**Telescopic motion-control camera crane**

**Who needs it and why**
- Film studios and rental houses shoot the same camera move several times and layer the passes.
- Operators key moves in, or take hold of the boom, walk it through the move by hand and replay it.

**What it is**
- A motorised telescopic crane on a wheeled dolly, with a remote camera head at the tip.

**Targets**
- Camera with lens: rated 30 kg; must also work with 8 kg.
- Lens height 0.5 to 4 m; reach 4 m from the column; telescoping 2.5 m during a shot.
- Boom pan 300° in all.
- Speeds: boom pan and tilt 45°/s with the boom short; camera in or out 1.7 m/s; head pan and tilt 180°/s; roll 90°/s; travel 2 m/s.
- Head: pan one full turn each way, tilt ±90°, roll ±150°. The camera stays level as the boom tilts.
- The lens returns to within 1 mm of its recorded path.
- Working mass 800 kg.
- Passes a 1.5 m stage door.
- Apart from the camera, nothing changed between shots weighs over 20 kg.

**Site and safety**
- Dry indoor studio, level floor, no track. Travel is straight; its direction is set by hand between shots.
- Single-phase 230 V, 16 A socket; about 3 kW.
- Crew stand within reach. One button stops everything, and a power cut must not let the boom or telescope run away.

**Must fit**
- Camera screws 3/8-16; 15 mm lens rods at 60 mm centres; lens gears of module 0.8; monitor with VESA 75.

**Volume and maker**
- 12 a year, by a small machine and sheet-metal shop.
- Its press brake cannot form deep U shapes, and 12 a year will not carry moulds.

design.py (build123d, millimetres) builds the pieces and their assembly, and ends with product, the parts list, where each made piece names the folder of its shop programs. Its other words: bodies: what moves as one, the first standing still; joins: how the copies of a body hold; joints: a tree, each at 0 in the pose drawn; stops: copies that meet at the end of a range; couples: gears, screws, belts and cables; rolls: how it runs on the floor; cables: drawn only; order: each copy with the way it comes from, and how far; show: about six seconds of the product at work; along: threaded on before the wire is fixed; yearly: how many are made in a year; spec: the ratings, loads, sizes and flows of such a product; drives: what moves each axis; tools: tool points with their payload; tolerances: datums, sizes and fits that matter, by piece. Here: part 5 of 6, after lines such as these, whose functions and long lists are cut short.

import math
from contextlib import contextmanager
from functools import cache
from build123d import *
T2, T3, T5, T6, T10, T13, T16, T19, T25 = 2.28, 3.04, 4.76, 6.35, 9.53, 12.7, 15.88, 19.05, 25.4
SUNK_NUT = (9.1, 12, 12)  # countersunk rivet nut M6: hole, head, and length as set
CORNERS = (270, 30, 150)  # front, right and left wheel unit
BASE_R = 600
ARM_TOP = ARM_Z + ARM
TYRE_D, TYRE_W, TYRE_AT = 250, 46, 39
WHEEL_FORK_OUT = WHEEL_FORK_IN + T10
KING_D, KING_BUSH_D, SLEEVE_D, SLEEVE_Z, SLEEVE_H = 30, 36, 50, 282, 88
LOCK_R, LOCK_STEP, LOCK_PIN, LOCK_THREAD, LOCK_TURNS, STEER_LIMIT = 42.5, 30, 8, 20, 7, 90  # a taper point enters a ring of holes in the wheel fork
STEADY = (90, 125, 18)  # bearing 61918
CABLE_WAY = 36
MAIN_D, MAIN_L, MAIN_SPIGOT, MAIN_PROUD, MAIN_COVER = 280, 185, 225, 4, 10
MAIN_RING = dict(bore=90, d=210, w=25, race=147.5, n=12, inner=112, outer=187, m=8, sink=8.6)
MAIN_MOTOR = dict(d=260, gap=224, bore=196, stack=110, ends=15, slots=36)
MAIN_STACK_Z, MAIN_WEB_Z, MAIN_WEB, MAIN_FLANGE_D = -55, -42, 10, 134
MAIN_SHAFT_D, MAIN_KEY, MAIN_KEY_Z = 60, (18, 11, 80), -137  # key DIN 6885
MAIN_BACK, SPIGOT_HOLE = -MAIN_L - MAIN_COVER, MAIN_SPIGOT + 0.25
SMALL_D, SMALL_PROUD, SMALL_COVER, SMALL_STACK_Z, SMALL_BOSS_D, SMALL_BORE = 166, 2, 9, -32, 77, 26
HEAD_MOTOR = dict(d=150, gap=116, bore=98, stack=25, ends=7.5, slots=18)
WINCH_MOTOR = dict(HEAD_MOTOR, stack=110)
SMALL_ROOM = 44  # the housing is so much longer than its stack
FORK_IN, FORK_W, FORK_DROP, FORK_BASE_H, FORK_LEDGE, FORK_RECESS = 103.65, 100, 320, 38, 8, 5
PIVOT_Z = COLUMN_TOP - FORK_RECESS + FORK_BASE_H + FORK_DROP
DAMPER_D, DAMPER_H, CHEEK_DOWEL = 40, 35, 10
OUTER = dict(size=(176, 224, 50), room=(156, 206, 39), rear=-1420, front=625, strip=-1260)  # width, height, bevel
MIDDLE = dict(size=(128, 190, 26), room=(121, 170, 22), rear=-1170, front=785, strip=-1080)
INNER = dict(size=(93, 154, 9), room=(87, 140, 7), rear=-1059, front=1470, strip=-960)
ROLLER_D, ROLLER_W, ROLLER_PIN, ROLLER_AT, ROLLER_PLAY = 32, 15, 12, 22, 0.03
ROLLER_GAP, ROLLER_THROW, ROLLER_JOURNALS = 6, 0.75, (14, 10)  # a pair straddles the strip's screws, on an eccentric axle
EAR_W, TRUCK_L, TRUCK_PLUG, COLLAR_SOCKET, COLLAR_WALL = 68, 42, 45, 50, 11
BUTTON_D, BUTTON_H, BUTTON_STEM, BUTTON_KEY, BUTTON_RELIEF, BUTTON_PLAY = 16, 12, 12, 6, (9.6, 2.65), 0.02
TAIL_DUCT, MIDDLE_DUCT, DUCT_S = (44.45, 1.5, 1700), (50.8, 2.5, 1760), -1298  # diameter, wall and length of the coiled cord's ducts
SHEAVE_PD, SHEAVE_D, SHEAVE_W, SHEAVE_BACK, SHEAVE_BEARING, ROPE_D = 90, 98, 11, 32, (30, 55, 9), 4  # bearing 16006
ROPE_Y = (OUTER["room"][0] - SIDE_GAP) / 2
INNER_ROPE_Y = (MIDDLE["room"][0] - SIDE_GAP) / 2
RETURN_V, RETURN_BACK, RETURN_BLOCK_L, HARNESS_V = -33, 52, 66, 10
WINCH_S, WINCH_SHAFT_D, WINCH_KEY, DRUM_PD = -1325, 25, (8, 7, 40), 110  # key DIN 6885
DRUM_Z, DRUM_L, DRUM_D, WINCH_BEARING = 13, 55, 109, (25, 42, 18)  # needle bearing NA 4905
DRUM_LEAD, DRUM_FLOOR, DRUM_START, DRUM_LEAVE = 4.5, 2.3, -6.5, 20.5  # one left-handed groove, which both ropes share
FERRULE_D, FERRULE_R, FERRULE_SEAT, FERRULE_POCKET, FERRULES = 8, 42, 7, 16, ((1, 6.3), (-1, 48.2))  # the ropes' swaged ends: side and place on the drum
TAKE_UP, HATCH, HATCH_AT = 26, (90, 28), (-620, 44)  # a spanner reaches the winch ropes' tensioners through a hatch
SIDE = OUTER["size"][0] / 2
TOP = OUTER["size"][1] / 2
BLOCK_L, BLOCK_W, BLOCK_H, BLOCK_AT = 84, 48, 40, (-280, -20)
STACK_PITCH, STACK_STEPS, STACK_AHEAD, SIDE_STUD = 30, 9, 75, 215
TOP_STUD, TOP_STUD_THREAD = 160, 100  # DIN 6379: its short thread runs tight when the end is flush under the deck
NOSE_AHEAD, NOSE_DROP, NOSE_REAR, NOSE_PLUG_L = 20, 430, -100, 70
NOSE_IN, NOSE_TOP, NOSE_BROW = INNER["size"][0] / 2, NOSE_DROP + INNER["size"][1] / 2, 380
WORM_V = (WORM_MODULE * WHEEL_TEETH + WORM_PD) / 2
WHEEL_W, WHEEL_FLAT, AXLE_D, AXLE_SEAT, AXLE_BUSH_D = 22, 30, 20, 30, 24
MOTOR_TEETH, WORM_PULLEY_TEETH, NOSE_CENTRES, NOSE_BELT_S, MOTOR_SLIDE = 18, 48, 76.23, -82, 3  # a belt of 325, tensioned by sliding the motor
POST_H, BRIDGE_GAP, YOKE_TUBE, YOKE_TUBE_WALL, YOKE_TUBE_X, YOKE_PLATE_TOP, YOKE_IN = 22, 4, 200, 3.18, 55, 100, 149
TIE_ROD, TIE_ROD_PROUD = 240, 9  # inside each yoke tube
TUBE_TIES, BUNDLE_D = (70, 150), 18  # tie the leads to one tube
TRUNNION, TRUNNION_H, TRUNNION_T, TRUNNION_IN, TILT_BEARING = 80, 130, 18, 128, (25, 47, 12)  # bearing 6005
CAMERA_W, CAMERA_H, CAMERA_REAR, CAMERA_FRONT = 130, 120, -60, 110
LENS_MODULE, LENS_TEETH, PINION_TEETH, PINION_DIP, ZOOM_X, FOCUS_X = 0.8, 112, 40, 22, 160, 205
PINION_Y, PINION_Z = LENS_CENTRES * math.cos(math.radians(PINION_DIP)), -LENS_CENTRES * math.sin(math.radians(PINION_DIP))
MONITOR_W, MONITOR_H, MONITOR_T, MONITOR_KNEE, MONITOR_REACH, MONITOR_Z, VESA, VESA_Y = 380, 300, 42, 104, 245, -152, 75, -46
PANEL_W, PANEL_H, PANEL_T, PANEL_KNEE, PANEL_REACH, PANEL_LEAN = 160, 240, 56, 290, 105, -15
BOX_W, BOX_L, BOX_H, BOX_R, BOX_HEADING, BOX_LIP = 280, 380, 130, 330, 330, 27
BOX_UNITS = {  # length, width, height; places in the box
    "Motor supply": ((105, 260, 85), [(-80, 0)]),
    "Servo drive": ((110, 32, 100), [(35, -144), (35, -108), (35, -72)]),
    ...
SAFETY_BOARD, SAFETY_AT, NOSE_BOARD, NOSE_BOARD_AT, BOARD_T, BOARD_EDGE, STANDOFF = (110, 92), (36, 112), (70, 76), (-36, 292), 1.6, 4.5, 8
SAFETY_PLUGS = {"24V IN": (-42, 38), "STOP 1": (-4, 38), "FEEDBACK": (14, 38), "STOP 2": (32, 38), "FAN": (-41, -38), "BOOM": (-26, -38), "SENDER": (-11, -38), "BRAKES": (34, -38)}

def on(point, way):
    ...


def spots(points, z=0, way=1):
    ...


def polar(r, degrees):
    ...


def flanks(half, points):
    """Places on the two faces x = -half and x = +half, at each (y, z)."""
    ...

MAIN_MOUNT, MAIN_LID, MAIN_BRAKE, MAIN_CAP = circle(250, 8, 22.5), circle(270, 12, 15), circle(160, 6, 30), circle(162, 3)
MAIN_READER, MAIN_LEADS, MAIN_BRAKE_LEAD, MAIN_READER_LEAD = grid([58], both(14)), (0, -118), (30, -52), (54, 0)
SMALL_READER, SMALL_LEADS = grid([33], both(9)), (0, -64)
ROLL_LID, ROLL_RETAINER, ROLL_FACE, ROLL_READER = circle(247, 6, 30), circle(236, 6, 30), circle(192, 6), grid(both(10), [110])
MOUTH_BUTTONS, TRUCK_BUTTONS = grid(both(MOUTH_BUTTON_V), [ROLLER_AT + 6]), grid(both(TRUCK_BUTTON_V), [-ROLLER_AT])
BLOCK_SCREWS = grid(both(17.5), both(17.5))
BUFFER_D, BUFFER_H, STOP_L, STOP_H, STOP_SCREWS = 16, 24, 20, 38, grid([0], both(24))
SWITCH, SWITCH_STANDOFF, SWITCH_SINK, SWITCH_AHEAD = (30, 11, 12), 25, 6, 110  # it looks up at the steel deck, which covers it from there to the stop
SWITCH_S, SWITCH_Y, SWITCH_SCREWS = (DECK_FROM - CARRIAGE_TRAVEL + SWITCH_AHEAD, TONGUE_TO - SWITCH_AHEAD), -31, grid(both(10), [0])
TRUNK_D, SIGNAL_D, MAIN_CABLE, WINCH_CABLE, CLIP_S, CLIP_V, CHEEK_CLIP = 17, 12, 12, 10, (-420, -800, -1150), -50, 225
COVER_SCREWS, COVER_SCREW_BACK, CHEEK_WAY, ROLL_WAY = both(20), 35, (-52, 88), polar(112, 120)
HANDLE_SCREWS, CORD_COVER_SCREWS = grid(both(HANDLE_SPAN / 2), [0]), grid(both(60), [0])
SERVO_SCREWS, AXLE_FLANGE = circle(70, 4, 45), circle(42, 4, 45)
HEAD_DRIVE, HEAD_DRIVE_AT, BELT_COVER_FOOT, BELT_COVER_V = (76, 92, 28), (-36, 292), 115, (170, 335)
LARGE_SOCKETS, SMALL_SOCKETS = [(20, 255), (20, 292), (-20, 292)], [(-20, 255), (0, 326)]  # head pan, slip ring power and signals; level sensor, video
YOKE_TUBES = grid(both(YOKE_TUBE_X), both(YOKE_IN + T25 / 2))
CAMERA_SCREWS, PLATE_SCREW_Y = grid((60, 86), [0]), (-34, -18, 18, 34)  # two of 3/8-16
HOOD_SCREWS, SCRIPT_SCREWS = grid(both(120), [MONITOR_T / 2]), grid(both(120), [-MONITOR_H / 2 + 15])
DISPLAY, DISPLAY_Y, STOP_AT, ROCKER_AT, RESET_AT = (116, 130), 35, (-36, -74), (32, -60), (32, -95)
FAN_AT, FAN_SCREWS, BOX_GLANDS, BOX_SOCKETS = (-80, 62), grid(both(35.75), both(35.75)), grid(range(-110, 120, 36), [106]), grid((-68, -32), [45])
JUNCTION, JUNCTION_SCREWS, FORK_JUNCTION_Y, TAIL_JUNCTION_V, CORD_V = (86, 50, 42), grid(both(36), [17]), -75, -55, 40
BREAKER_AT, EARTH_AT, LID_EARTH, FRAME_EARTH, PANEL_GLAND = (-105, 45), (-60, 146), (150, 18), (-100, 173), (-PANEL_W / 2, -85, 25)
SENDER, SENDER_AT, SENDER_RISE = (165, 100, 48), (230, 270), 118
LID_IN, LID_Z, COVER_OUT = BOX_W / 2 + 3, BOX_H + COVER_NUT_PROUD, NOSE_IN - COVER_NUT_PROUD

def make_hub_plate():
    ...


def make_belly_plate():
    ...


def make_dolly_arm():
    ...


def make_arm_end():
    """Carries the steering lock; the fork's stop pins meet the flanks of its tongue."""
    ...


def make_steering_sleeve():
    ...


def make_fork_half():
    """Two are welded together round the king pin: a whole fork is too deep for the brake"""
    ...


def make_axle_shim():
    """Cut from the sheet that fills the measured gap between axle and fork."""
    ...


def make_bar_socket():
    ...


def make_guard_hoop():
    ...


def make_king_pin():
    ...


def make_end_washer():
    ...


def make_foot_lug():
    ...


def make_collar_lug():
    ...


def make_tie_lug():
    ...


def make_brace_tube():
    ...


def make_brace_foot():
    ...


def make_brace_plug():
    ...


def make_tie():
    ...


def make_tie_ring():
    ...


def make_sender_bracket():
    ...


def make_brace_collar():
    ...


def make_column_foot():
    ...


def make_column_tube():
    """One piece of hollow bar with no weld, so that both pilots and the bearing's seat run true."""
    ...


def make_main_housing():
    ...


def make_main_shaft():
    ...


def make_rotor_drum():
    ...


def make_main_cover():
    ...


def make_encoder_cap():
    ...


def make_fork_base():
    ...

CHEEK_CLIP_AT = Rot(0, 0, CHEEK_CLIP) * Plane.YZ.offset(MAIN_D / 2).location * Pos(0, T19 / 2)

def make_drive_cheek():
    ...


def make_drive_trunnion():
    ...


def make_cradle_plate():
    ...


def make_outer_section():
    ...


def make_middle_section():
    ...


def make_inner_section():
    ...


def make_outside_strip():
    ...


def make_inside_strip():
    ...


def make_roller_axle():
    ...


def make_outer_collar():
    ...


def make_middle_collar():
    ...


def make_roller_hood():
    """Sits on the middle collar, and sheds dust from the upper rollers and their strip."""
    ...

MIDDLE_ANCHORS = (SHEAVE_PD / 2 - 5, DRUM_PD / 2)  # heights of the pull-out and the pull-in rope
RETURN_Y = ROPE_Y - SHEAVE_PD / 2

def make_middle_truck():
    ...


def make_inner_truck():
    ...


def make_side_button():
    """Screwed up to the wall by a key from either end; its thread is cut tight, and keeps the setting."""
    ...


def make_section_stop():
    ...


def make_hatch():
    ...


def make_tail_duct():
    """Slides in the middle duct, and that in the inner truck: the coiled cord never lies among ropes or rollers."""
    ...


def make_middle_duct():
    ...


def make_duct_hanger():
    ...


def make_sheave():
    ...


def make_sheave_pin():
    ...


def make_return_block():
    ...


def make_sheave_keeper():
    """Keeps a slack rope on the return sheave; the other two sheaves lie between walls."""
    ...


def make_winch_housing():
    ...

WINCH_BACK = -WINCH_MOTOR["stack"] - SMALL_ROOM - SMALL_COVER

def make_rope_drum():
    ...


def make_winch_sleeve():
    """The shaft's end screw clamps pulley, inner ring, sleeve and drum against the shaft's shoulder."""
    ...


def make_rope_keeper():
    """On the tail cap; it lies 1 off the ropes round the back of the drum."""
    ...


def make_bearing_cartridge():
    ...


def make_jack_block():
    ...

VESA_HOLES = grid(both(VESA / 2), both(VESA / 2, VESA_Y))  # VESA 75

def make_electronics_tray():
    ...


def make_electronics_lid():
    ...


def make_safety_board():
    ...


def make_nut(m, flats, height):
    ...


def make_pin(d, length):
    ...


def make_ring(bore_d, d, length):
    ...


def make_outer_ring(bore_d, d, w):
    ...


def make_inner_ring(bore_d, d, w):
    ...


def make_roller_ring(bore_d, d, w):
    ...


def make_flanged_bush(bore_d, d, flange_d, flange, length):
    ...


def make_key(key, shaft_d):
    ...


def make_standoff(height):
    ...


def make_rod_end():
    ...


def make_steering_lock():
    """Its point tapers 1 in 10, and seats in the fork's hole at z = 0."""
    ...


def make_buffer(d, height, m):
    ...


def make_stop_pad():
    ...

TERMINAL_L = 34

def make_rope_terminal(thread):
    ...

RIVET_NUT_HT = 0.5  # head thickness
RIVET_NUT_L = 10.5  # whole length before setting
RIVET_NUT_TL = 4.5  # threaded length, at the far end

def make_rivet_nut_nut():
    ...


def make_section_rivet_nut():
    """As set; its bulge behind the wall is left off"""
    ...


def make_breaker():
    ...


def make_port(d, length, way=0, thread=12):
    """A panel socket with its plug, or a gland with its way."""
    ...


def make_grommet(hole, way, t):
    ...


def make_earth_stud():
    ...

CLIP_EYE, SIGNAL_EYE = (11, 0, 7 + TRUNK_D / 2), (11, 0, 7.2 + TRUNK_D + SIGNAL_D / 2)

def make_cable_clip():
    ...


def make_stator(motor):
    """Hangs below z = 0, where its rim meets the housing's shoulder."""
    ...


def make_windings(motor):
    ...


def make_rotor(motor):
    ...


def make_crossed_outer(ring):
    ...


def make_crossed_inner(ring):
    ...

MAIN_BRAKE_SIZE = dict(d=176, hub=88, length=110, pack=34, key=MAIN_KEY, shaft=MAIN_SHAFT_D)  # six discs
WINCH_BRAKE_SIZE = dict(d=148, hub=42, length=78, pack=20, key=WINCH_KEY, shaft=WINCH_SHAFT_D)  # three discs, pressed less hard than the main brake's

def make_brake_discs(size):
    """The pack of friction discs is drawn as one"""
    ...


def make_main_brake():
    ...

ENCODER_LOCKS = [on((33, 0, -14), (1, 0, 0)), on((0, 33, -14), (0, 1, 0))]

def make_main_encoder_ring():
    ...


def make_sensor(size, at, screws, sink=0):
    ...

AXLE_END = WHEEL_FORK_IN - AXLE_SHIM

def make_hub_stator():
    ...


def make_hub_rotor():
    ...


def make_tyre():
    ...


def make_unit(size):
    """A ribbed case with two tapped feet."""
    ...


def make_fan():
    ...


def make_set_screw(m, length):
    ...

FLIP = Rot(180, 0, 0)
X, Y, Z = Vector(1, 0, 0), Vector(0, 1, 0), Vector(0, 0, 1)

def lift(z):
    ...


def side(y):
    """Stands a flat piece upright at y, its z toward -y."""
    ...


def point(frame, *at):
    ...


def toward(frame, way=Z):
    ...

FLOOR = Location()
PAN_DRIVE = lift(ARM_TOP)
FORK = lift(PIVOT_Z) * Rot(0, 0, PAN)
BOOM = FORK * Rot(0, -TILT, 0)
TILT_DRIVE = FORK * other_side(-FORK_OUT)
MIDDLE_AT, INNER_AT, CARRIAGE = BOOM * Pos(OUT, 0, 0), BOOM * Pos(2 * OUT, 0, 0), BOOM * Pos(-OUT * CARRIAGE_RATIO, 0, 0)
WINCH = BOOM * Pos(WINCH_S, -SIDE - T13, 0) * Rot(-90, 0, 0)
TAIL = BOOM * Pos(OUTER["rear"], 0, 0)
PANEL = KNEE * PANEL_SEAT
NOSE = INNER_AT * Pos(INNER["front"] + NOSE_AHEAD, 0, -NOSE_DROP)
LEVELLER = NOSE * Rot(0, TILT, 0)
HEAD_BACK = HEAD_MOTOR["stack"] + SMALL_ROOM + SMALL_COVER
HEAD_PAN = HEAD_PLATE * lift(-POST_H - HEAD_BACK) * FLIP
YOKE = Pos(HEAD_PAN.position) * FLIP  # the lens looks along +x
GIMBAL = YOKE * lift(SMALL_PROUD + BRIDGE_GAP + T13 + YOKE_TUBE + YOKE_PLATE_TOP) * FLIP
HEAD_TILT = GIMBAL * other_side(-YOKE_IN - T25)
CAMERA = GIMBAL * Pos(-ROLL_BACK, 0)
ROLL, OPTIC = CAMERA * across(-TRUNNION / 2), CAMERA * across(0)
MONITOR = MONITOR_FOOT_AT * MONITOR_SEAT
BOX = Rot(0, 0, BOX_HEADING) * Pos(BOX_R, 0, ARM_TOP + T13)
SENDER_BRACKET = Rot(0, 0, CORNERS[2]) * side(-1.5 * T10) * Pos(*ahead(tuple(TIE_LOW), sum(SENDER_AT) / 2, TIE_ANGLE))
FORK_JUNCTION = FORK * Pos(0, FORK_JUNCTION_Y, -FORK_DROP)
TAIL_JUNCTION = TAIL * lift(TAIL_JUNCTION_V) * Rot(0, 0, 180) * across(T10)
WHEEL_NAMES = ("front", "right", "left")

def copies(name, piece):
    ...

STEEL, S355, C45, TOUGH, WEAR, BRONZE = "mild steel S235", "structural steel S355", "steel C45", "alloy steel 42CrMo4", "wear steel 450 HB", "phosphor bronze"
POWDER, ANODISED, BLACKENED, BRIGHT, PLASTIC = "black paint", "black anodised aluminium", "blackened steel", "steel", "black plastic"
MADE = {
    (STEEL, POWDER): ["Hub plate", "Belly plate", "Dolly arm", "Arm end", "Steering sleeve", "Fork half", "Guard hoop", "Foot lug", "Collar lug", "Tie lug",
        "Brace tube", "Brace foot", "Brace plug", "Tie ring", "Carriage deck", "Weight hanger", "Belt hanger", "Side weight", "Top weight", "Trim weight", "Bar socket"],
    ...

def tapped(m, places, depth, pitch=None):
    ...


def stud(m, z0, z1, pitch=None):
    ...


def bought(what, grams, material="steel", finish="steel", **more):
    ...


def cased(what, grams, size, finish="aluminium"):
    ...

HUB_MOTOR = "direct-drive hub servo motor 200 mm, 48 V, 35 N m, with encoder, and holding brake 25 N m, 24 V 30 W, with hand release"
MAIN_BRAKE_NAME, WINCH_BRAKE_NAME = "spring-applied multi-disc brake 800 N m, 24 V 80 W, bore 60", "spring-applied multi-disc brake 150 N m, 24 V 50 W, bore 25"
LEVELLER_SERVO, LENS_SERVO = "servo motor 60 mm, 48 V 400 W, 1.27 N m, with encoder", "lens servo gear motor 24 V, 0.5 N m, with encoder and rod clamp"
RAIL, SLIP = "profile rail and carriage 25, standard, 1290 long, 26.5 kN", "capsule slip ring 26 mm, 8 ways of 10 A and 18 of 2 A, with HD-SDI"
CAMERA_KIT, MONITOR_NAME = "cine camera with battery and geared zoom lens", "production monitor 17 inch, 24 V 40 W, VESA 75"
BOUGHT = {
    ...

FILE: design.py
    "Hub motor rotor": bought(HUB_MOTOR, 7500, "aluminium", POWDER),
    "Tyre": bought("press-on tyre 250 x 46, polyurethane on a steel band", 1900, "polyurethane", "#a39a98 plastic"),
    "King pin bush": bought("flanged bronze bush 30 x 36 x 28", 85, "bronze", "bronze"),
    "Axle bush": bought("flanged bronze bush 20 x 24 x 8", 13, "bronze", "bronze"),
    "Steering lock screw": bought("star knob screw M10 x 100, hardened taper point", 85, finish=PLASTIC, threads=stud(10, 4, 96)),
    "Steering stop pin": {"bought": "ISO2338 8x20"},
    "Side stud": {"bought": f"ROD M16x{SIDE_STUD}"},
    "Top stud": bought(f"double-end stud DIN 6379 M16 x {TOP_STUD}, 8.8", 215, finish=BLACKENED, threads=stud(16, 0, -TOP_STUD_THREAD) + stud(16, T19 - TOP_STUD, -TOP_STUD)),
    "Weight washer": {"bought": "ISO7089 M16"},
    "Weight nut": {"bought": "ISO4032 M16"},
    "Rod end": bought("rod end M16, male", 210, threads=stud(16, 26, 66)),
    "Tie rod": {"bought": f"ROD M8x{TIE_ROD}"},
    "Tie rod nut": {"bought": "ISO4032 M8"},
    "Rod end nut": {"bought": "ISO4035 M16"},
    "Main brake": bought(MAIN_BRAKE_NAME, 11200, finish="zinc steel", threads=tapped(8, spots(MAIN_BRAKE, 0, -1), 16)),
    "Main brake disc": bought(MAIN_BRAKE_NAME, 3900),
    "Winch brake": bought(WINCH_BRAKE_NAME, 6200, STEEL, POWDER),
    "Winch brake disc": bought(WINCH_BRAKE_NAME, 1100),
    "Main key": bought("parallel key DIN 6885 A 18 x 11 x 80", 118),
    "Winch key": bought("parallel key DIN 6885 A 8 x 7 x 40", 17),
    "Worm key": bought("parallel key DIN 6885 A 4 x 4 x 16", 2),
    "Main encoder ring": bought("magnetic encoder ring 81, bore 50, absolute", 280, threads=tapped(4, ENCODER_LOCKS, 8)),
    "Main encoder reader": bought("encoder reader, absolute 20 bit, BiSS-C, 5 V", 25, "aluminium", "blue plastic"),
    "Small encoder ring": bought("axial magnetic encoder ring 97, absolute", 75),
    "Small encoder reader": bought("axial encoder reader, absolute 20 bit, BiSS-C, 5 V", 6, "FR4", "green"),
    "Roll encoder ring": bought("axial magnetic encoder ring 206, absolute", 140),
    "Roll encoder reader": bought("axial encoder reader for ring 206, absolute, BiSS-C, 5 V", 10, "aluminium", "blue plastic", threads=tapped(3, spots(ROLL_READER, 7.7), 7.7)),
    "Leveller encoder": bought("on-axis magnetic encoder, absolute 16 bit, 5 V", 45, "aluminium", ANODISED),
    "Encoder magnet": {"bought": "MAGNET 10x3"},
    "Level sensor": bought("inclinometer sensor, 0.1 degree, 5 V", 15, "aluminium", PLASTIC),
    "Limit switch": bought("inductive proximity sensor, 5 mm, flush, top face, 24 V", 10, "PA6", PLASTIC),
    "Switch standoff": bought("hexagon standoff M3 x 25, male and female", 5, "brass", "brass", threads=stud(3, 0, -6) + tapped(3, [lift(SWITCH_STANDOFF)], 7)),
    "Leveller motor": bought(LEVELLER_SERVO, 950, "aluminium", POWDER, threads=tapped(5, spots(SERVO_SCREWS), 10)),
    "Leveller motor rotor": bought(LEVELLER_SERVO, 350),
    "Motor pulley": bought("timing pulley HTD 5M, 18 teeth, 15 mm belt, bore 14, keyway, tapped M4", 22, "aluminium", "aluminium", threads=tapped(4, [on((-11.5, 0, 0), -X)], 5)),
    "Worm pulley": bought("timing pulley HTD 5M, 48 teeth, 15 mm belt, bore 12, keyway, tapped M6", 235, "aluminium", "aluminium", threads=tapped(6, [on((-35, 0, 0), -X)], 29.5)),
    "Leveller belt": bought("timing belt HTD 5M, 15 wide, endless, 325 long", 19, "rubber", "black rubber", flexible=True),
    "Carriage pulley": bought("timing pulley AT10, 21 teeth, 50 mm belt, bore 25, keyway", 1100),
    "Idler pulley": bought("toothed idler pulley AT10, 21 teeth, 50 mm belt, on four sealed ball bearings 61808-2RS, bore 40", 380, "aluminium", "aluminium"),
    "Carriage belt": bought("high-power timing belt AT10, 50 wide, steel cords, endless, 2470 long, 470 N a tooth", 770, "polyurethane rubber", "black rubber", flexible=True),
    "Carriage rail": bought(RAIL, 4050, "bearing steel", BLACKENED),
    "Carriage block": bought(RAIL, 510, "bearing steel", threads=tapped(6, spots(BLOCK_SCREWS, BLOCK_H), 8)),
    **{f"Track roller {ring} ring": bought("track roller bearing NATR 12 with hardened inner ring, 12 x 32 x 15", 34, "bearing steel", "ground steel") for ring in ("outer", "inner")},
    "Roller spacer": bought("spacer ring 12 x 18 x 6", 7),
    "Worm shim": bought("shim ring 12 x 18 x 0.5, steel, DIN 988", 0.5),
    "Section rivet nut": bought("blind rivet nut M6, countersunk head, sheet 1.5-4, steel", 4, finish="zinc steel", threads=tapped(6, [Location()], SUNK_NUT[2])),
    "Cover rivet nut": bought("blind rivet nut M4, reduced head, sheet 0.5-3, steel", 1.1, "zinc steel", "zinc steel", threads=tapped(4, [lift(RIVET_NUT_HT - RIVET_NUT_L + RIVET_NUT_TL)], RIVET_NUT_TL)),
    "Sheave washer": {"bought": "ISO7089 M10"},
    "Adjuster nut": {"bought": "ISO4032 M6"},
    "Earth nut": {"bought": "ISO4032 M4"},
    "Standoff nut": {"bought": "ISO4032 M3"},
    "Cheek dowel": {"bought": "ISO2338 10x40"},
    "Block dowel": {"bought": "ISO2338 6x16"},
    "Jack screw": {"bought": "ISO4026 M6x35"},
    "Set screw": {"bought": "ISO4026 M6x10"},
    "Small set screw": {"bought": "ISO4026 M4x4"},
    "Insert": {"bought": "INSERT M4x8"},
    "Rope terminal": bought("swaged swivel stud terminal M6 for 4 mm rope, with lock nut", 16, "stainless steel", threads=stud(6, 0, -15)),
    "Rope tensioner": bought("swaged swivel stud terminal M6 x 40 for 4 mm rope", 22, "stainless steel", threads=stud(6, 0, -40)),
    "Rope adjuster": bought("swaged swivel stud terminal M6 x 34 for 4 mm rope, with hexagon socket", 16, "stainless steel", threads=stud(6, 9, -25)),
    "Rope ferrule": bought("swaged end stop for 4 mm rope", 4, "copper", "copper"),
    "Rubber buffer": bought("polyurethane buffer 16 x 24 with stud M4, 90 Shore A", 8, "rubber", "black rubber", threads=stud(4, 0, -10)),
    "Stop pad": bought("polyurethane buffer pad 40 x 20 x 12, 90 Shore A", 11, "rubber", "black rubber"),
    "Tilt damper": bought("elastomer profile damper 40 x 35 with stud M8, stroke 15, 130 J at an emergency stop", 50, "rubber", "black rubber", threads=stud(8, 0, -10)),
    "Head stop pin": bought("stop pin M6 with polyurethane buffer sleeve 12 x 10", 6, finish="black rubber", threads=stud(6, 0, -10)),
    "Slide rod": bought("ground stainless shaft 12 x 230, one end tapped M6", 200, "stainless steel", BLACKENED, threads=tapped(6, [FLIP], 16)),
    "Slip ring sleeve": bought("soft rubber sleeve 19.5 x 26.6 x 20", 5, "rubber", "black rubber"),
    "Slip ring": bought(SLIP, 60, "aluminium", PLASTIC),
    "Slip ring rotor": bought(SLIP, 20, "aluminium", PLASTIC),
    "Camera": bought(CAMERA_KIT, 5200, "aluminium", "#2b2b2e paint", threads=tapped(9.525, [on((0, -CAMERA_H / 2, z), -Y) for z, _ in CAMERA_SCREWS], 11, 25.4 / 16)),
    "Lens": bought(CAMERA_KIT, 1500, "aluminium", ANODISED, prop=True),
    "Lens gear ring": bought(CAMERA_KIT, 45, "aluminium", "dark grey paint"),
    "Matte box": bought("clamp-on matte box, 80 mm", 400, "PA6", PLASTIC, prop=True),
    "Camera screw": bought("camera screw 3/8-16 x 20", 20, threads=stud(9.525, 0, -20, 25.4 / 16)),
    "Lens rod": bought("lens support rod 15 x 100 with stud M6", 70, "stainless steel", threads=stud(6, 0, -10)),
    "Lens servo": bought(LENS_SERVO, 160, "aluminium", ANODISED),
    "Lens servo pinion": bought(LENS_SERVO, 40),
    "Monitor": bought(MONITOR_NAME, 3900, "aluminium", "dark grey paint", threads=tapped(4, spots(VESA_HOLES + SCRIPT_SCREWS, 0, -1) + [on((x, MONITOR_H / 2, z), Y) for x, z in HOOD_SCREWS], 10)),
    "Monitor screen": bought(MONITOR_NAME, 440, "glass", "#5b5358 plastic"),
    "Touch display": bought("touch display module 6 inch, 24 V 5 W, with adhesive gasket", 280, "glass", "#34303c plastic"),
    "Emergency stop button": bought("emergency stop button 22 mm, 40 mm head, 2 NC", 60, "PA6", "red plastic", threads=stud(22, 0, -16, 1.5)),
    "Playback rocker": bought("proportional Hall rocker, 22 mm mount, 5 V", 50, "PA6", PLASTIC, threads=stud(22, 0, -16, 1.5)),
    "Reset button": bought("push button 16 mm, 1 NO", 15, "PA6", "blue plastic", threads=stud(16, 0, -12, 1.5)),
    "Panel nut": bought("panel nut M22 x 1.5", 3, "PA6", PLASTIC, threads=tapped(22, [lift(5)], 5, 1.5)),
    "Nose socket": bought("keyed circular connector M12, 5 pins, panel socket with plug", 35, "brass", "nickel", threads=stud(16, 0, -12, 1.5)),
    "Head socket": bought("keyed hybrid connector M23, 8 pins of 20 A and 6 of 2 A, panel socket with plug", 130, "brass", "nickel", threads=stud(25, 0, -12, 1.5)),
    "Signal socket": bought("keyed circular connector M23, 19 pins of 7 A, panel socket with plug", 120, "brass", "nickel", threads=stud(25, 0, -12, 1.5)),
    "Video socket": bought("BNC connector 75 ohm, insulated panel socket with plug", 30, "brass", "nickel", threads=stud(16, 0, -12, 1.5)),
    "Cord gland": bought("cable gland M20 x 1.5, long thread", 12, "PA6", PLASTIC, threads=stud(20, 0, -15, 1.5)),
    "Cord gland nut": bought("panel nut M20 x 1.5", 6, "brass", "nickel", threads=tapped(20, [lift(4)], 4, 1.5)),
    "Socket nut": bought("panel nut M16 x 1.5", 4, "brass", "nickel", threads=tapped(16, [lift(4)], 4, 1.5)),
    "Cable gland": bought("cable gland M25 x 1.5", 25, "PA6", PLASTIC, threads=stud(25, 0, -12, 1.5)),
    "Desk socket": bought("keyed circular socket, 19 pins, for desk, sync and stop loop", 45, "brass", "nickel", threads=stud(25, 0, -12, 1.5)),
    "Mains inlet": bought("locking mains inlet 250 V 20 A, 3 poles", 30, "PA6 V0", "blue plastic", threads=stud(25, 0, -12, 1.5)),
    "Mains breaker": bought("two-pole thermal circuit breaker and mains switch 250 V 16 A, 22 mm mount", 45, "PA6 V0", PLASTIC, threads=stud(22, 0, -16, 1.5)),
    "Gland nut": bought("panel nut M25 x 1.5", 8, "brass", "nickel", threads=tapped(25, [lift(4)], 4, 1.5)),
    "Junction box": bought("junction box 86 x 50 x 42 with keyed plugs, 60 V 80 A", 220, "PA6", PLASTIC),
    **{name: bought(f"rubber grommet for a {hole} hole", grams, "rubber", "black rubber")
       for name, hole, grams in (("Lead grommet", 9, 0.6), ("Cap grommet", 7, 0.3), ("Shaft grommet", CABLE_WAY, 7), ("Hub grommet", SMALL_BORE, 5),
                                 ("Main grommet", 17, 2.5), ("Small grommet", 14, 1.5), ("Tilt grommet", SMALL_BORE, 3.5))},
    "Panel gland": bought("cable gland M16 x 1.5", 6, "PA6", PLASTIC, threads=stud(16, 0, -12, 1.5)),
    "Earth stud": bought("earth stud M4 with ring lug, lock washers and nuts", 4, "brass", "brass", threads=stud(4, 0, -7)),
    "Cable clip": bought("cable tie saddle M5, with its tie", 3, "PA6", PLASTIC),
    "Tube tie": bought("double-loop cable tie", 2, "PA6", PLASTIC),
    "Nose handle": bought("bow handle 10, 64 centres, tapped M5", 30, "aluminium", ANODISED, threads=tapped(5, spots(HANDLE_SCREWS, 0, -1), 12)),
    "Standoff": bought("hexagon standoff M3 x 8, male and female", 2, "brass", "brass", threads=stud(3, 0, -6) + tapped(3, [lift(STANDOFF)], 7)),
    "Fan": bought("fan 80 x 25, 24 V 3 W", 85, "PBT", PLASTIC, threads=tapped(4, spots(FAN_SCREWS, 25), 25)),
    "Motor supply": cased("enclosed power supply 48 V 3000 W, fused", 3200, BOX_UNITS["Motor supply"][0]),
    "Logic supply": cased("enclosed power supply 24 V 480 W, fused", 700, BOX_UNITS["Logic supply"][0]),
    "Servo drive": cased("two-axis servo driver 48 V, 80 A peak, with safe torque off, safely limited speed and PWM brake outputs of 4 A", 520, BOX_UNITS["Servo drive"][0], "blue paint"),
    "Motion controller": cased("real-time motion controller 24 V, EtherCAT, video sync input", 480, BOX_UNITS["Motion controller"][0], "dark grey paint"),
    "Safety relay": cased("two-channel safety relay 24 V, PL e, monitored manual reset, instant and delayed contacts", 240, BOX_UNITS["Safety relay"][0], "yellow plastic"),
    "Contactor": cased("DC contactor 100 A, coil 24 V, with mirror contact and precharge resistor", 350, BOX_UNITS["Contactor"][0], "grey plastic"),
    "Fuse block": cased("fuse block 58 V with three fuses of 40 A and one of 15 A", 120, BOX_UNITS["Fuse block"][0], PLASTIC),
    "Braking resistor": cased("braking resistor 2 ohm 200 W with chopper", 400, BOX_UNITS["Braking resistor"][0]),
    "Head servo drive": cased("six-axis servo driver 48 V, 50 A peak, with safe torque off", 260, HEAD_DRIVE, "blue paint"),
    "Video sender": cased("video transmitter 24 V 12 W", 650, SENDER, "#b9b2b4 paint"),
}
PIECES = {name: {"folder": name.lower().replace(" ", "_"), "material": material, "finish": finish} for (material, finish), names in MADE.items() for name in names}
PIECES["Side button"]["threads"] = stud(BUTTON_STEM, -BUTTON_RELIEF[1], -BUTTON_H)
for name, section in (("Middle truck", MIDDLE), ("Inner truck", INNER)):
    PIECES[name]["threads"] = tapped(BUTTON_STEM, flanks(section["size"][0] / 2, TRUCK_BUTTONS), 11)
for name, section in (("Outer collar", OUTER), ("Middle collar", MIDDLE)):
    PIECES[name]["threads"] = tapped(BUTTON_STEM, flanks(-section["room"][0] / 2, MOUTH_BUTTONS), 14)


# ---- Ropes and cables
def run(body, frame, *stations):
    """Stations of a cable on one body: (x, y, z), or (x, y, z, way) where its way is fixed."""
    return [(body, Vector(point(frame, *s[:3])), Vector(toward(frame, s[3])) if s[3:] else None) for s in stations]


def cable(d, *runs, finish="black rubber"):
    stations, through = [s for stretch in runs for s in stretch], []
    for k, (body, at, way) in enumerate(stations):
        near = [s[1] for s in stations[max(k - 1, 0):k + 2]]
        way = way or sum(((b - a) / (b - a).length ** 2 for a, b in zip(near, near[1:])), Vector())
        through.append([body, [round(v, 2) for v in at], [round(v, 3) for v in way.normalized()]])
    return {"d": d, "finish": finish, "through": through}


def wrap(way, z):
    """From a ferrule through its hole, and along the groove to where the rope leaves the drum: under it (way 1) or over it."""
    drum, r = WINCH * lift(DRUM_Z), DRUM_PD / 2
    first, last = (round((at - DRUM_START) / DRUM_LEAD) for at in (z, DRUM_LEAVE))
    turns = [(*polar(r, -90 * k), DRUM_START + k * DRUM_LEAD / 4, Vector(*polar(way, -90 * k - 90))) for k in range(4 * first, 4 * last, way)]
    return run("winch", drum, (FERRULE_SEAT, way * FERRULE_R, z, X), (32, way * FERRULE_R, z, X), (*polar(r, way * 35), z, Vector(*polar(1, -way * 55))), *turns[:-1]) + run("boom", drum, turns[-1])


def ropes():
    r, tip = SHEAVE_PD / 2, TERMINAL_L
    mouth, ahead_s, behind = OUTER["front"] - SHEAVE_BACK, MIDDLE["front"] - SHEAVE_BACK, MIDDLE["rear"] - TRUCK_L - RETURN_BACK
    paths = (
        wrap(*FERRULES[1]) + run("middle", MIDDLE_AT, (MIDDLE["rear"] - TRUCK_L - TAKE_UP - tip, -ROPE_Y, MIDDLE_ANCHORS[1], X)),
        wrap(*FERRULES[0]) + run("boom", BOOM, (mouth, -ROPE_Y, -r, X), (mouth + r, -ROPE_Y, 0, Z), (mouth, -ROPE_Y, r, -X))
        + run("middle", MIDDLE_AT, (MIDDLE["rear"] + TAKE_UP + tip, -ROPE_Y, MIDDLE_ANCHORS[0], -X)),
        run("boom", TAIL, (tip, INNER_ROPE_Y, r, X)) + run("middle", MIDDLE_AT * Pos(ahead_s, INNER_ROPE_Y, 0), (0, 0, r, X), (r, 0, 0, -Z), (0, 0, -r, -X))
        + run("inner", INNER_AT, (INNER["rear"] + tip, INNER_ROPE_Y, -r, -X)),
        run("boom", BOOM, (OUTER["front"] - tip, ROPE_Y, RETURN_V, -X)) + run("middle", MIDDLE_AT * Pos(behind, RETURN_Y, RETURN_V), (0, r, 0, -X), (-r, 0, 0, -Y), (0, -r, 0, X))
        + run("inner", INNER_AT, (INNER["rear"] - TRUCK_L - tip, ROPE_Y - SHEAVE_PD, RETURN_V, X)),
    )
    return [cable(ROPE_D, path, finish="steel") for path in paths]


def from_box(gland, y, aside=0, up=0, x=None, bend=35):
    """From the top of the unit at y, out through a gland."""
    at, z = BOX_GLANDS[gland][0] + aside, BOX_GLANDS[gland][1] + up
    start = at if x is None else x
    return run("dolly", BOX, (start, y, 102), (start, y + bend, 114 + up, Y), (at, BOX_L / 2 - 16, z, Y), (at, BOX_L / 2 + 30, z, Y))


def to_wheel(k, way):
    """A loop with slack for steering, into the axle on the side that way names."""
    axle = Pos(*polar(BASE_R, CORNERS[k]), TYRE_D / 2)
    return run(f"{WHEEL_NAMES[k]} fork", axle, (way * (WHEEL_FORK_OUT + 42), 0, 40, -Z), (way * (WHEEL_FORK_OUT + 2), 0, 0, -way * X), (way * AXLE_END, 0, 0, -way * X))


def main_leads(body, frame):
    """The last stretch to a main drive's windings, brake and encoder reader."""
    x, y = MAIN_LEADS
    return (run(body, frame, (x, y, MAIN_BACK - 6, Z), (x, y, MAIN_STACK_Z - MAIN_MOTOR["stack"] - MAIN_MOTOR["ends"], Z)),
            run(body, frame, (*MAIN_BRAKE_LEAD, MAIN_BACK - 28, Z), (*MAIN_BRAKE_LEAD, 3 - MAIN_L, Z)),
            run(body, frame, (*MAIN_READER_LEAD, MAIN_BACK - 28, Z), (*MAIN_READER_LEAD, MAIN_BACK - 10, Z)))


def small_leads(body, frame, motor, *before):
    """One cable brings a small drive's phases and its encoder's wires, which part inside the cover."""
    end = -motor["stack"] - SMALL_ROOM
    return [cable(WINCH_CABLE if motor is WINCH_MOTOR else 7, *before, run(body, frame, (*SMALL_LEADS, end - SMALL_COVER, Z), (*SMALL_LEADS, end + 4.5, Z))),
            cable(2, run(body, frame, (*SMALL_LEADS, end + 3.3), (30, -38, end + 3.3), (38, -13, end + 3.3, Y)))]


DRIVE_Y = [y for _, y in BOX_UNITS["Servo drive"][1]]
CONTROLLER_Y, LOGIC_Y, RELAY_Y = (BOX_UNITS[name][1][0][1] for name in ("Motion controller", "Logic supply", "Safety relay"))


def board_plug(name, way=-Z):
    x, y = SAFETY_PLUGS[name]
    return SAFETY_AT[0] + x + 2.5, SAFETY_AT[1] - y, T2 + STANDOFF + BOARD_T, way


def box_wires():
    wire = lambda d, finish, *stations: cable(d, run("dolly", BOX, *stations), finish=finish + " plastic")
    return [
        wire(6, "grey", (-71, 178, 47, -Y), (-95, 156, 47, -X)),  # mains
        wire(6, "grey", (-105, 145, 45), (-105, 130, 45)),
        wire(3, "green", (-64, 178, 40, -Y), (*EARTH_AT, T2 + 14, -Z)),  # earth: to the tray, and on to lid and dolly
        wire(3, "green", (*EARTH_AT, T2 + 14, Z), (-78, 138, 34, -X), (14 - LID_IN, *LID_EARTH, -X)),
        wire(3, "green", (*EARTH_AT, T2 - 7, -Z), (-80, 158, -44), (*FRAME_EARTH, -T13 - 14, Z)),
        wire(5, "grey", (-27.5, LOGIC_Y, 60), (-20, LOGIC_Y, 60)),
        wire(9, "red", (-33, -130, 70, -Y), (0, -175, 70, X), (92, -180, 70, X), (112, -160, 70, Y)),  # 48 V, through both contactors to the fuses
        *(wire(9, "red", (112, y, 40), (112, y + 6, 40)) for y in (-96, -26)),
        *(wire(7, "red", (x, start, 52, Z), (x, -34, 92, -Y), (x, y + 26, 92, -Y), (90, y, 92, -X)) for x, start, y in zip((122, 113, 104), (10, 0, -10), DRIVE_Y)),
        wire(4, "red", (112, 44, 40), (112, 50, 40)),  # braking resistor
        wire(4, "red", (104, 30, 52, Z), (80, 20, 104, -X), (10, 20, 104, -X), (-4, 0, 116, -Y), (-4, DRIVE_Y[2] + 20, 116, -Y), (-4, DRIVE_Y[2], 102, -Z)),  # the head's feed, to the terminals of the power trunk
        *(wire(4, "blue", (0, y, 80), (0, y + 4, 80)) for y in (-128, -92, -56, -12, 30)),  # 24 V and EtherCAT
        wire(3, "yellow", (-20, RELAY_Y, 94, -X), (-32, 20, 94, -Y), (-32, -50, 94, -Y), (-20, DRIVE_Y[2], 94, X)),  # safe torque off, from drive to drive
        *(wire(3, "yellow", (20, y, 80), (20, y + 4, 80)) for y in (-128, -92, -56)),
        *(wire(3, "yellow", (90, RELAY_Y, z, X), (93.5, 25, z, -Y), (93.5, y + 15, z, -Y), (97, y, z, X)) for y, z in ((-58, 70), (-128, 60))),  # each contactor's coil and mirror contact
        *(wire(3, "yellow", (board_plug(name)[0], RELAY_Y + 11, 60, Y), board_plug(name)) for name in ("STOP 1", "STOP 2", "FEEDBACK")),
        wire(5, "black", (-20, 22, 40, -X), (-23.7, 36, 40, Y), (-20, 62, 42, Y), board_plug("24V IN")),
        wire(5, "black", board_plug("BRAKES", Z), (82, 100, 95), (82, 50, 106, -Y), (82, -45, 106, -Y), (82, DRIVE_Y[2], 102)),
        wire(4, "black", board_plug("BOOM", Z), (4, RELAY_Y + 25, 112, -Y), (4, RELAY_Y, 102, -Z)),  # to the terminals of the signal trunk
        wire(4, "grey", (12, CONTROLLER_Y, 102, Z), (12, 20, 114, Y), (12, RELAY_Y, 102, -Z)),  # likewise data and video
        wire(5, "grey", (-32, 178, 45, -Y), (-36, 155, 70), (-42, 130, 93, -Y), (-42, -5, 93, -Y), (-20, CONTROLLER_Y, 99, X)),  # desk
        wire(3, "yellow", (-27, 178, 45, -Y), (-22, 130, 70), (-14, RELAY_Y + 11, 80, -Y)),  # the desk's stop button, in series with the tail's
        *(wire(1.5, colour, board_plug("FAN", Z), (-22, 125, z + 20, -Y), (-25, 60, z, -Y), (-25, -135, z, -Y), (-40, 15 - BOX_L / 2, z, -X)) for colour, z in (("red", 27), ("black", 30))),
    ]


def dolly_cables():
    motor, brake, encoder = main_leads("dolly", PAN_DRIVE)
    sender = SENDER_BRACKET * Pos(0, SENDER_RISE - SENDER[1] / 2, -SENDER[2] / 2)
    drop = lambda gland, aside, up=0: run("dolly", BOX * Pos(aside, up, 0), (BOX_GLANDS[gland][0] - 10, 290, 40, -Z), (0.7 * BOX_GLANDS[gland][0] - 35, 290, -160, -Z))
    column = FORK * lift(-PIVOT_Z)
    rise = lambda x: (run("dolly", column, (x, 0, 135, Z), (x, 0, ARM_TOP, Z))
                      + run("column", FORK_JUNCTION, (x, 4 - FORK_JUNCTION_Y, -20, Z), (1.5 * x, JUNCTION[1] / 2, 30, -Y)))
    return [
        cable(9, from_box(6, DRIVE_Y[0], x=85), run("dolly", BOX, (145, 265, 70), (175, 190, -30), (150, 40, -100)),
              run("dolly", FLOOR, (190, -440, 300), (0, -480, ARM_TOP + 10, -X), (-150, -480, 325), (-190, -555, 250)), to_wheel(0, -1)),
        cable(9, from_box(5, DRIVE_Y[1]), run("dolly", BOX, (72, 265, 80), (100, 270, 10), (110, 235, -90)), run("dolly", FLOOR, (380, 130, 235)), to_wheel(1, -1)),
        cable(9, from_box(4, DRIVE_Y[0]), run("dolly", BOX, (10, 310, 110)), run("dolly", FLOOR, (120, 250, 400), (-50, 300, 220), (-200, 390, 190), (-315, 350, 235)), to_wheel(2, 1)),
        cable(MAIN_CABLE, from_box(3, DRIVE_Y[1], -2.3, x=8), drop(3, -4), run("dolly", FLOOR, (190, 30, 85), (55, -100, 90)), motor),
        cable(4, from_box(3, DRIVE_Y[1], 5.6, 2.2, x=18), drop(3, 6, 3), run("dolly", FLOOR, (195, 55, 105), (75, -55, 100)), brake),
        cable(4, from_box(3, DRIVE_Y[1], 5.6, -2.2, x=18), drop(3, 6, -3), run("dolly", FLOOR, (205, 75, 115), (90, 15, 105)), encoder),
        cable(5, from_box(0, CONTROLLER_Y, 3, x=-17), run("dolly", FLOOR, (200, 210, 470), (0, 170, 400), (-200, 150, 450), (-250, 125, 560)), run("dolly", sender, (55, 0, 0, Y))),
        cable(5, run("dolly", BOX, board_plug("SENDER", Z), (-10, 140, 78, -X), (-85, 142, 88)), from_box(0, 0, -3)[2:],
              run("dolly", FLOOR, (195, 195, 475), (0, 130, 440), (-120, 95, 520)), run("dolly", sender, (-55, -60, -12, Y), (-55, 0, 0, Y))),
        cable(TRUNK_D, from_box(1, DRIVE_Y[2], x=-16, bend=44), drop(1, 0), run("dolly", FLOOR, (215, 135, 65), (70, 45, 50)), rise(-6.2)),
        cable(SIGNAL_D, from_box(2, RELAY_Y, x=-10, bend=44), drop(2, 0), run("dolly", FLOOR, (220, 105, 60), (70, 15, 45)), rise(8.6)),
    ]

def fork_cables():
    front, leads = JUNCTION[0] / 2, main_leads("column", TILT_DRIVE)
    out = lambda y, z: run("column", FORK_JUNCTION, (front, y, z, X), (105 + y, -55, z, -Y), (105 + y, -215, 50 + z))
    turns = (((45, -362, -160),), ((90, -370, -170), (5, -392, -100)), ((100, -385, -150), (-10, -405, -30)))

    def trunk(d, eye, start, end):
        """Loops from the fork to the boom with slack for the whole tilt."""
        off = eye[2] - CLIP_EYE[2]
        clips = [(s + along, -SIDE - CLIP_EYE[2], CLIP_V, -X) for s in CLIP_S for along in (16, -10)]
        return cable(d, run("column", FORK_JUNCTION, (-front, -14, start, -X), (-90 - off, -36, 75 - off, Z)), run("column", FORK * side(-FORK_IN) * CHEEK_CLIP_AT, (*eye, -X)),
                     run("boom", BOOM * Pos(0, -off), (-158 - off, -114, 70, Z), (-212, -114, 126, -X), (-266, -114, 70, -Z), (-268, -114, -15, -Z), (-325, -112, -72, -X), *clips),
                     run("boom", TAIL * Pos(0, -off), (190, -102, -85), (90, -112, -98), (24, -122, -74, -X)), run("boom", TAIL_JUNCTION, (front, -12, end, -X)))

    return [
        *(cable(d, out(y, 12), run("column", FORK, *turn), lead) for d, y, turn, lead in zip((MAIN_CABLE, 4, 4), (-16, -5, 1), turns, leads)),
        cable(6, run("column", FORK_JUNCTION, (front, -16, 28, X), (86, -55, 36, -Y)), run("column", MONITOR, (70, -112, -45, Z), (70, -112, 0, Z))),
        trunk(TRUNK_D, CLIP_EYE, 26, 16),
        trunk(SIGNAL_D, SIGNAL_EYE, 10, 32),
    ]


def boom_cables():
    half = JUNCTION[0] / 2
    to_winch = lambda v, z: run("boom", TAIL_JUNCTION, (half, v, z, X), (200, v + 20, z + 5))
    switch = lambda s, y: run("boom", BOOM, (OUTER["rear"] - 22, y, TOP - 12, Z), (OUTER["rear"], y, TOP + 8, X), (s - 70, y, TOP + 2, X), (s - 15, SWITCH_Y, TOP + SWITCH_STANDOFF + 6, X))
    leads = WINCH_BACK - POST_H - 50
    return [
        *small_leads("boom", WINCH, WINCH_MOTOR, to_winch(16, 10), run("boom", WINCH, (-98, -75, WINCH_BACK + 10), (-42, -130, WINCH_BACK - 16, X), (0, -88, WINCH_BACK - 20, Y))),
        cable(4, to_winch(16, 24), run("boom", WINCH, (-105, -60, leads + 35), (-40, -115, leads), (0, -WINCH_BRAKE_SIZE["d"] / 2, leads, Y))),
        *(cable(3, run("boom", TAIL_JUNCTION, (x, JUNCTION[1] / 2, 12, Y)), switch(s, y)) for s, x, y in zip(SWITCH_S, (17, 22), (-42, -46))),
        cable(8, run("boom", TAIL_JUNCTION, (-half, 0, 20, -X), (-150, 15, 10)), run("boom", PANEL, (-160, -140, 20), (PANEL_GLAND[0] - 24, *PANEL_GLAND[1:], X), (PANEL_GLAND[0] + 13, *PANEL_GLAND[1:], X), (STOP_AT[0] - 6, -82, 25))),
        cable(3, run("boom", PANEL, (STOP_AT[0] + 10, STOP_AT[1], 25), (ROCKER_AT[0] - 10, ROCKER_AT[1], 25))),
        cable(3, run("boom", PANEL, (STOP_AT[0] + 8, STOP_AT[1] - 6, 25, X), (*RESET_AT, PANEL_T + T2 - 12, Z))),
        cable(3, run("boom", PANEL, (STOP_AT[0], STOP_AT[1] + 10, 25, Y), (STOP_AT[0], DISPLAY_Y - 40, PANEL_T + T2 - 22, Z))),
        # Clamped in the tail cap's gland, and coiled 38 across from the ducts' mouth to the nose; it is drawn straight
        cable(10, run("boom", TAIL_JUNCTION, (0, 0, JUNCTION[2], Z)), run("boom", TAIL, (-92, 0, -8, Z), (-36, 0, CORD_V, X), (20, 0, CORD_V, X)),
              run("boom", BOOM, (DUCT_S, 0, HARNESS_V + 14), (DUCT_S + 70, 0, HARNESS_V, X)),
              run("inner", INNER_AT, (INNER["rear"] - TRUCK_L, 0, HARNESS_V, X), (INNER["front"] - 20, 0, HARNESS_V, X)),
              run("inner", NOSE, (40, -10, 385, -Z), (HEAD_DRIVE_AT[0] + HEAD_DRIVE[0] / 2, -30, 330, -X))),
    ]


def head_cables():
    plug = lambda place, length, loop: run("inner", NOSE, (NOSE_REAR - length, *place, -X), (NOSE_REAR - length - loop, place[0], place[1] - 60, -Z))
    plate, board_y, drive_y = LEVELLER * lift(-WHEEL_FLAT), NOSE_IN - STANDOFF - BOARD_T, HEAD_DRIVE[2] - NOSE_IN
    tube_x, eye_y = YOKE_TUBES[1][0], YOKE_TUBES[1][1] + (T25 + BUNDLE_D) / 2 + 3
    down_yoke = lambda x, under=0: run("yoke", YOKE, (x, -under, 68 - HEAD_BACK, Z), (x, -under, 18, Z), (x - 5, 40, 54 + under, Y), (x - 22, 150, 36 + under, Y),
                                       *((tube_x + 0.8 * x, eye_y - under, z + 3, Z) for z in TUBE_TIES), (x - 25, 268 - under, 215))
    via_hub = lambda x, way, out=0: (run("yoke", HEAD_TILT, (-x, 50, -HEAD_BACK - 45), (-x, 0, -HEAD_BACK, Z))
                              + run("gimbal", GIMBAL, (x, -TRUNNION_IN - 28, 0, Y), (way * 18, -TRUNNION_IN - 9, out, way * X), (way * 44, -TRUNNION_IN - 9, out, way * X)))
    return [
        cable(5, run("inner", NOSE, (2, -32, 270, X), (30, -20, 262), (36, -10, WORM_V + NOSE_CENTRES + 30, -Z))),  # leveller motor
        *(cable(5, run("inner", NOSE, (x, drive_y, v), (x, board_y, v))) for x, v in ((-54, 320), (-54, 264), (-19, 264))),  # to the nose board's plugs
        *(cable(d, run("inner", NOSE, (-60, drive_y, v + 6, Y), (NOSE_REAR + 12, y, v, -X))) for d, (y, v) in zip((7, 9, 5), (*LARGE_SOCKETS[:2], SMALL_SOCKETS[1]))),
        *(cable(d, run("inner", NOSE, (HEAD_DRIVE_AT[0] - HEAD_DRIVE[0] / 2, y - 3, v), (NOSE_REAR + 12, y - 3, v))) for d, (y, v) in ((7, LARGE_SOCKETS[2]), (4, SMALL_SOCKETS[0]))),
        cable(4, run("inner", NOSE, (-30, -39, HEAD_DRIVE_AT[1] - HEAD_DRIVE[1] / 2, -Z), (-30, -28, 125, -Z), (CHEEK_WAY[0], 2 - NOSE_IN, CHEEK_WAY[1], -Y),
                     (CHEEK_WAY[0], -NOSE_IN - T6, CHEEK_WAY[1], -Y), (-48, -74, 60), (-19, -NOSE_IN - T6 - 10, 0, X))),
        # The loops come in from the sides, near the leveller's axis: clear of the wheel's teeth, and slack over the whole tilt.
        *small_leads("leveller", HEAD_PAN, HEAD_MOTOR, plug(LARGE_SOCKETS[0], 55, 35), run("leveller", plate, (-205, 45, -45), (-120, 110, -35), (-35, 122, -10), (0, 84, -12, -Y))),
        cable(9, plug(LARGE_SOCKETS[1], 55, 55), run("leveller", plate, (-265, 50, -45), (-170, 120, -72), (-78, 140, -42), (-34, 94, -26, X - 3 * Y), (-8, 22, -26, X - 3 * Y))),
        cable(7, plug(LARGE_SOCKETS[2], 55, 55), run("leveller", plate, (-265, -50, -45), (-175, -120, -72), (-90, -135, -42), (-44, -88, -26, X + 2 * Y), (-10.5, -21, -26, X + 2 * Y))),
        cable(5, plug(SMALL_SOCKETS[1], 45, 85), run("leveller", plate, (-315, -5, -55), (-245, -40, -90), (-150, -75, -52), (-81, -54, -26, 3 * X + 2 * Y), (-19.5, -13, -27, 3 * X + 2 * Y))),
        cable(4, plug(SMALL_SOCKETS[0], 45, 35), run("leveller", plate, (-190, -50, -40), (-90, -100, -5), (-5, -118, -8), (30, -84, -15.5, Y), (30, -45, -15.5, Y))),
        *small_leads("yoke", HEAD_TILT, HEAD_MOTOR, down_yoke(0), run("yoke", HEAD_TILT, (18, -20, -HEAD_BACK - 45))),
        cable(5, down_yoke(-7), via_hub(-7, -1), run("gimbal", CAMERA, (-50, -137, 0, -X), (-78, -115, 50), (-76, -75, 92)), run("gimbal", ROLL, (*ROLL_WAY, -T6 - 2, Z), (*ROLL_WAY, 8, Z))),
        # From the tilt hub on, the next two leads are coiled, and stretch for half a turn of roll each way
        cable(5, down_yoke(7), via_hub(7, 1, 2.5), run("gimbal", GIMBAL, (85, -115, -5)), run("roll", CAMERA, (115, -100, -45), (90, -CAMERA_W / 2, -40, Y))),
        cable(4, down_yoke(0, 7), via_hub(0, 1, -2.5), run("gimbal", GIMBAL, (75, -122, -22)),
              run("roll", OPTIC, (-90, -105, 120), (-105, -70, 155), (-PINION_Y - 14, PINION_Z, FOCUS_X - 38, X))),  # focus, and on to zoom
        cable(4, run("roll", OPTIC, (-PINION_Y, PINION_Z - 14, FOCUS_X - 40, -Y), (0, -105, ZOOM_X - 18, X), (PINION_Y, PINION_Z - 14, ZOOM_X - 40, Y))),
    ]


if __name__ == "__main__":
    assembly = Compound(children=[
        *copies("Belly plate", make_belly_plate()),  # Belly plate
        *copies("Dolly arm", make_dolly_arm()),  # Dolly arm
        *copies("Hub plate", make_hub_plate()),  # Hub plate
        *copies("Steering sleeve", make_steering_sleeve()),  # Steering sleeve
        *copies("Arm end", make_arm_end()),  # Arm end
        *copies("Foot lug", make_foot_lug()),  # Foot lug
        *copies("King pin bush", make_flanged_bush(KING_D, KING_BUSH_D, 44, 3, 25)),  # King pin bush
        *copies("Fork half", make_fork_half()),  # Fork half
        *copies("King pin", make_king_pin()),  # King pin
        *copies("Guard hoop", make_guard_hoop()),  # Guard hoop
        *copies("Bar socket", make_bar_socket()),  # Bar socket
        *copies("Steering stop pin", make_pin(LOCK_PIN, 20)),  # Steering stop pin
        *copies("Hub motor stator", make_hub_stator()),  # Hub motor stator
        *copies("Hub motor rotor", make_hub_rotor()),  # Hub motor rotor
        *copies("Tyre", make_tyre()),  # Tyre
        *copies("Axle shim", make_axle_shim()),  # Axle shim
        *copies("End washer", make_end_washer()),  # End washer
        *copies("Steering lock screw", make_steering_lock()),  # Steering lock screw
        *copies("Main housing", make_main_housing()),  # Main housing
        *copies("Main motor stator", make_stator(MAIN_MOTOR)),  # Main motor stator
        *copies("Main motor windings", make_windings(MAIN_MOTOR)),  # Main motor windings
        *copies("Main bearing outer ring", make_crossed_outer(MAIN_RING)),  # Main bearing outer ring
        *copies("Main bearing inner ring", make_crossed_inner(MAIN_RING)),  # Main bearing inner ring
        *copies("Main shaft", make_main_shaft()),  # Main shaft
        *copies("Rotor drum", make_rotor_drum()),  # Rotor drum
        *copies("Main motor rotor", make_rotor(MAIN_MOTOR)),  # Main motor rotor
        *copies("Main key", make_key(MAIN_KEY, MAIN_SHAFT_D)),  # Main key
        *copies("Main cover", make_main_cover()),  # Main cover
        *copies("Main grommet", make_grommet(17, MAIN_CABLE + 0.2, MAIN_COVER + 3)),  # Main grommet
        *copies("Main brake", make_main_brake()),  # Main brake
        *copies("Main brake disc", make_brake_discs(MAIN_BRAKE_SIZE)),  # Main brake disc
        *copies("Main encoder ring", make_main_encoder_ring()),  # Main encoder ring
        *copies("Main encoder reader", make_sensor((25, 35, 10), (53.5, 0), MAIN_READER)),  # Main encoder reader
        *copies("Encoder cap", make_encoder_cap()),  # Encoder cap
        *copies("Cap grommet", make_grommet(7, 4.4, 3)),  # Cap grommet
        *copies("Shaft grommet", make_grommet(CABLE_WAY, TRUNK_D + SIGNAL_D + 1, 3)),  # Shaft grommet
        *copies("Electronics tray", make_electronics_tray()),  # Electronics tray
        *copies("Mains inlet", make_port(25, 20)),  # Mains inlet
        *copies("Gland nut", make_nut(25, 29, 4)),  # Gland nut
        *copies("Desk socket", make_port(25, 14)),  # Desk socket
        *copies("Cable gland", make_port(25, 28, 17)),  # Cable gland
        *copies("Cover rivet nut", make_rivet_nut_nut()),  # Cover rivet nut
        *copies("Earth stud", make_earth_stud()),  # Earth stud
        *copies("Earth nut", make_nut(4, 7, 3.2)),  # Earth nut
        *copies("Mains breaker", make_breaker()),  # Mains breaker
        *copies("Panel nut", make_nut(22, 27, 5)),  # Panel nut
        *copies("Fan", make_fan()),  # Fan
        *copies("Standoff", make_standoff(STANDOFF)),  # Standoff
        *copies("Safety board", make_safety_board()),  # Safety board
        *copies("Standoff nut", make_nut(3, 5.5, 2.4)),  # Standoff nut
        *copies("Motor supply", make_unit(BOX_UNITS["Motor supply"][0])),  # Motor supply
        *copies("Servo drive", make_unit(BOX_UNITS["Servo drive"][0])),  # Servo drive
        *copies("Motion controller", make_unit(BOX_UNITS["Motion controller"][0])),  # Motion controller
        *copies("Logic supply", make_unit(BOX_UNITS["Logic supply"][0])),  # Logic supply
        *copies("Safety relay", make_unit(BOX_UNITS["Safety relay"][0])),  # Safety relay
        *copies("Contactor", make_unit(BOX_UNITS["Contactor"][0])),  # Contactor
        *copies("Fuse block", make_unit(BOX_UNITS["Fuse block"][0])),  # Fuse block
        *copies("Braking resistor", make_unit(BOX_UNITS["Braking resistor"][0])),  # Braking resistor
        *copies("Electronics lid", make_electronics_lid()),  # Electronics lid
        *copies("Column foot", make_column_foot()),  # Column foot
        *copies("Column tube", make_column_tube()),  # Column tube
        *copies("Tie ring", make_tie_ring()),  # Tie ring
        *copies("Tie lug", make_tie_lug()),  # Tie lug
        *copies("Steady bearing outer ring", make_outer_ring(*STEADY)),  # Steady bearing outer ring
        *copies("Steady bearing inner ring", make_inner_ring(*STEADY)),  # Steady bearing inner ring
        *copies("Brace collar", make_brace_collar()),  # Brace collar
        *copies("Collar lug", make_collar_lug()),  # Collar lug
        *copies("Brace foot", make_brace_foot()),  # Brace foot
        *copies("Brace tube", make_brace_tube()),  # Brace tube
        *copies("Brace plug", make_brace_plug()),  # Brace plug
        *copies("Rod end", make_rod_end()),  # Rod end
        *copies("Rod end nut", make_nut(16, 24, 8)),  # Rod end nut
        *copies("Tie", make_tie()),  # Tie
        *copies("Sender bracket", make_sender_bracket()),  # Sender bracket
        *copies("Video sender", make_unit(SENDER)),  # Video sender
        *copies("Fork base", make_fork_base()),  # Fork base
        *copies("Junction box", make_sensor(JUNCTION, (0, 0), JUNCTION_SCREWS)),  # Junction box
        *copies("Tilt damper", make_buffer(DAMPER_D, DAMPER_H, 8)),  # Tilt damper
        *copies("Cheek dowel", make_pin(CHEEK_DOWEL, 40)),  # Cheek dowel
        *copies("Drive cheek", make_drive_cheek()),  # Drive cheek
        *copies("Drive trunnion", make_drive_trunnion()),  # Drive trunnion
        *copies("Cradle plate", make_cradle_plate()),  # Cradle plate
        *copies("Cable clip", make_cable_clip()),  # Cable clip
        *copies("Outer section", make_outer_section()),  # Outer section
        *copies("Inside strip", make_inside_strip()),  # Inside strip
        *copies("Middle section", make_middle_section()),  # Middle section
        *copies("Section rivet nut", make_section_rivet_nut()),  # Section rivet nut
        *copies("Outside strip", make_outside_strip()),  # Outside strip
        *copies("Inner section", make_inner_section()),  # Inner section
        *copies("Inner truck", make_inner_truck()),  # Inner truck
        *copies("Track roller outer ring", make_roller_ring(25.1, ROLLER_D, ROLLER_W - 1)),  # Track roller outer ring
        *copies("Track roller inner ring", make_roller_ring(ROLLER_PIN, 25, ROLLER_W)),  # Track roller inner ring
        *copies("Roller spacer", make_ring(ROLLER_PIN + 0.1, 18, ROLLER_GAP)),  # Roller spacer
        *copies("Roller axle", make_roller_axle()),  # Roller axle
        *copies("Set screw", make_set_screw(6, 10)),  # Set screw
        *copies("Side button", make_side_button()),  # Side button
        *copies("Rope terminal", make_rope_terminal(15)),  # Rope terminal
        *copies("Rubber buffer", make_buffer(BUFFER_D, BUFFER_H, 4)),  # Rubber buffer
        *copies("Middle truck", make_middle_truck()),  # Middle truck
        *copies("Rope tensioner", make_rope_terminal(40)),  # Rope tensioner
        *copies("Section stop", make_section_stop()),  # Section stop
        *copies("Stop pad", make_stop_pad()),  # Stop pad
        *copies("Middle duct", make_middle_duct()),  # Middle duct
        *copies("Tail duct", make_tail_duct()),  # Tail duct
        *copies("Duct hanger", make_duct_hanger()),  # Duct hanger
        *copies("Hatch", make_hatch()),  # Hatch
        *copies("Sheave keeper", make_sheave_keeper()),  # Sheave keeper
        *copies("Return block", make_return_block()),  # Return block
        *copies("Sheave pin", make_sheave_pin()),  # Sheave pin
        *copies("Sheave", make_sheave()),  # Sheave
        *copies("Sheave bearing outer ring", make_outer_ring(*SHEAVE_BEARING)),  # Sheave bearing outer ring
        *copies("Sheave bearing inner ring", make_inner_ring(*SHEAVE_BEARING)),  # Sheave bearing inner ring
        *copies("Outer collar", make_outer_collar()),  # Outer collar
        *copies("Sheave washer", make_ring(10.5, 20, 2)),  # Sheave washer
        *copies("Middle collar", make_middle_collar()),  # Middle collar
        *copies("Roller hood", make_roller_hood()),  # Roller hood
        *copies("Bearing cartridge", make_bearing_cartridge()),  # Bearing cartridge
        *copies("Winch bearing outer ring", make_outer_ring(*WINCH_BEARING)),  # Winch bearing outer ring
        *copies("Winch bearing inner ring", make_inner_ring(*WINCH_BEARING)),  # Winch bearing inner ring
        *copies("Winch sleeve", make_winch_sleeve()),  # Winch sleeve
        *copies("Rope keeper", make_rope_keeper()),  # Rope keeper
        *copies("Jack block", make_jack_block()),  # Jack block
        *copies("Jack screw", make_set_screw(6, 35)),  # Jack screw
        *copies("Journal bearing outer ring", make_outer_ring(*TILT_BEARING)),  # Journal bearing outer ring
        *copies("Journal bearing inner ring", make_inner_ring(*TILT_BEARING)),  # Journal bearing inner ring
        *copies("Rope drum", make_rope_drum()),  # Rope drum
        *copies("Rope ferrule", make_pin(FERRULE_D, 12)),  # Rope ferrule
        *copies("Winch housing", make_winch_housing()),  # Winch housing
        *copies("Winch motor stator", make_stator(WINCH_MOTOR)),  # Winch motor stator
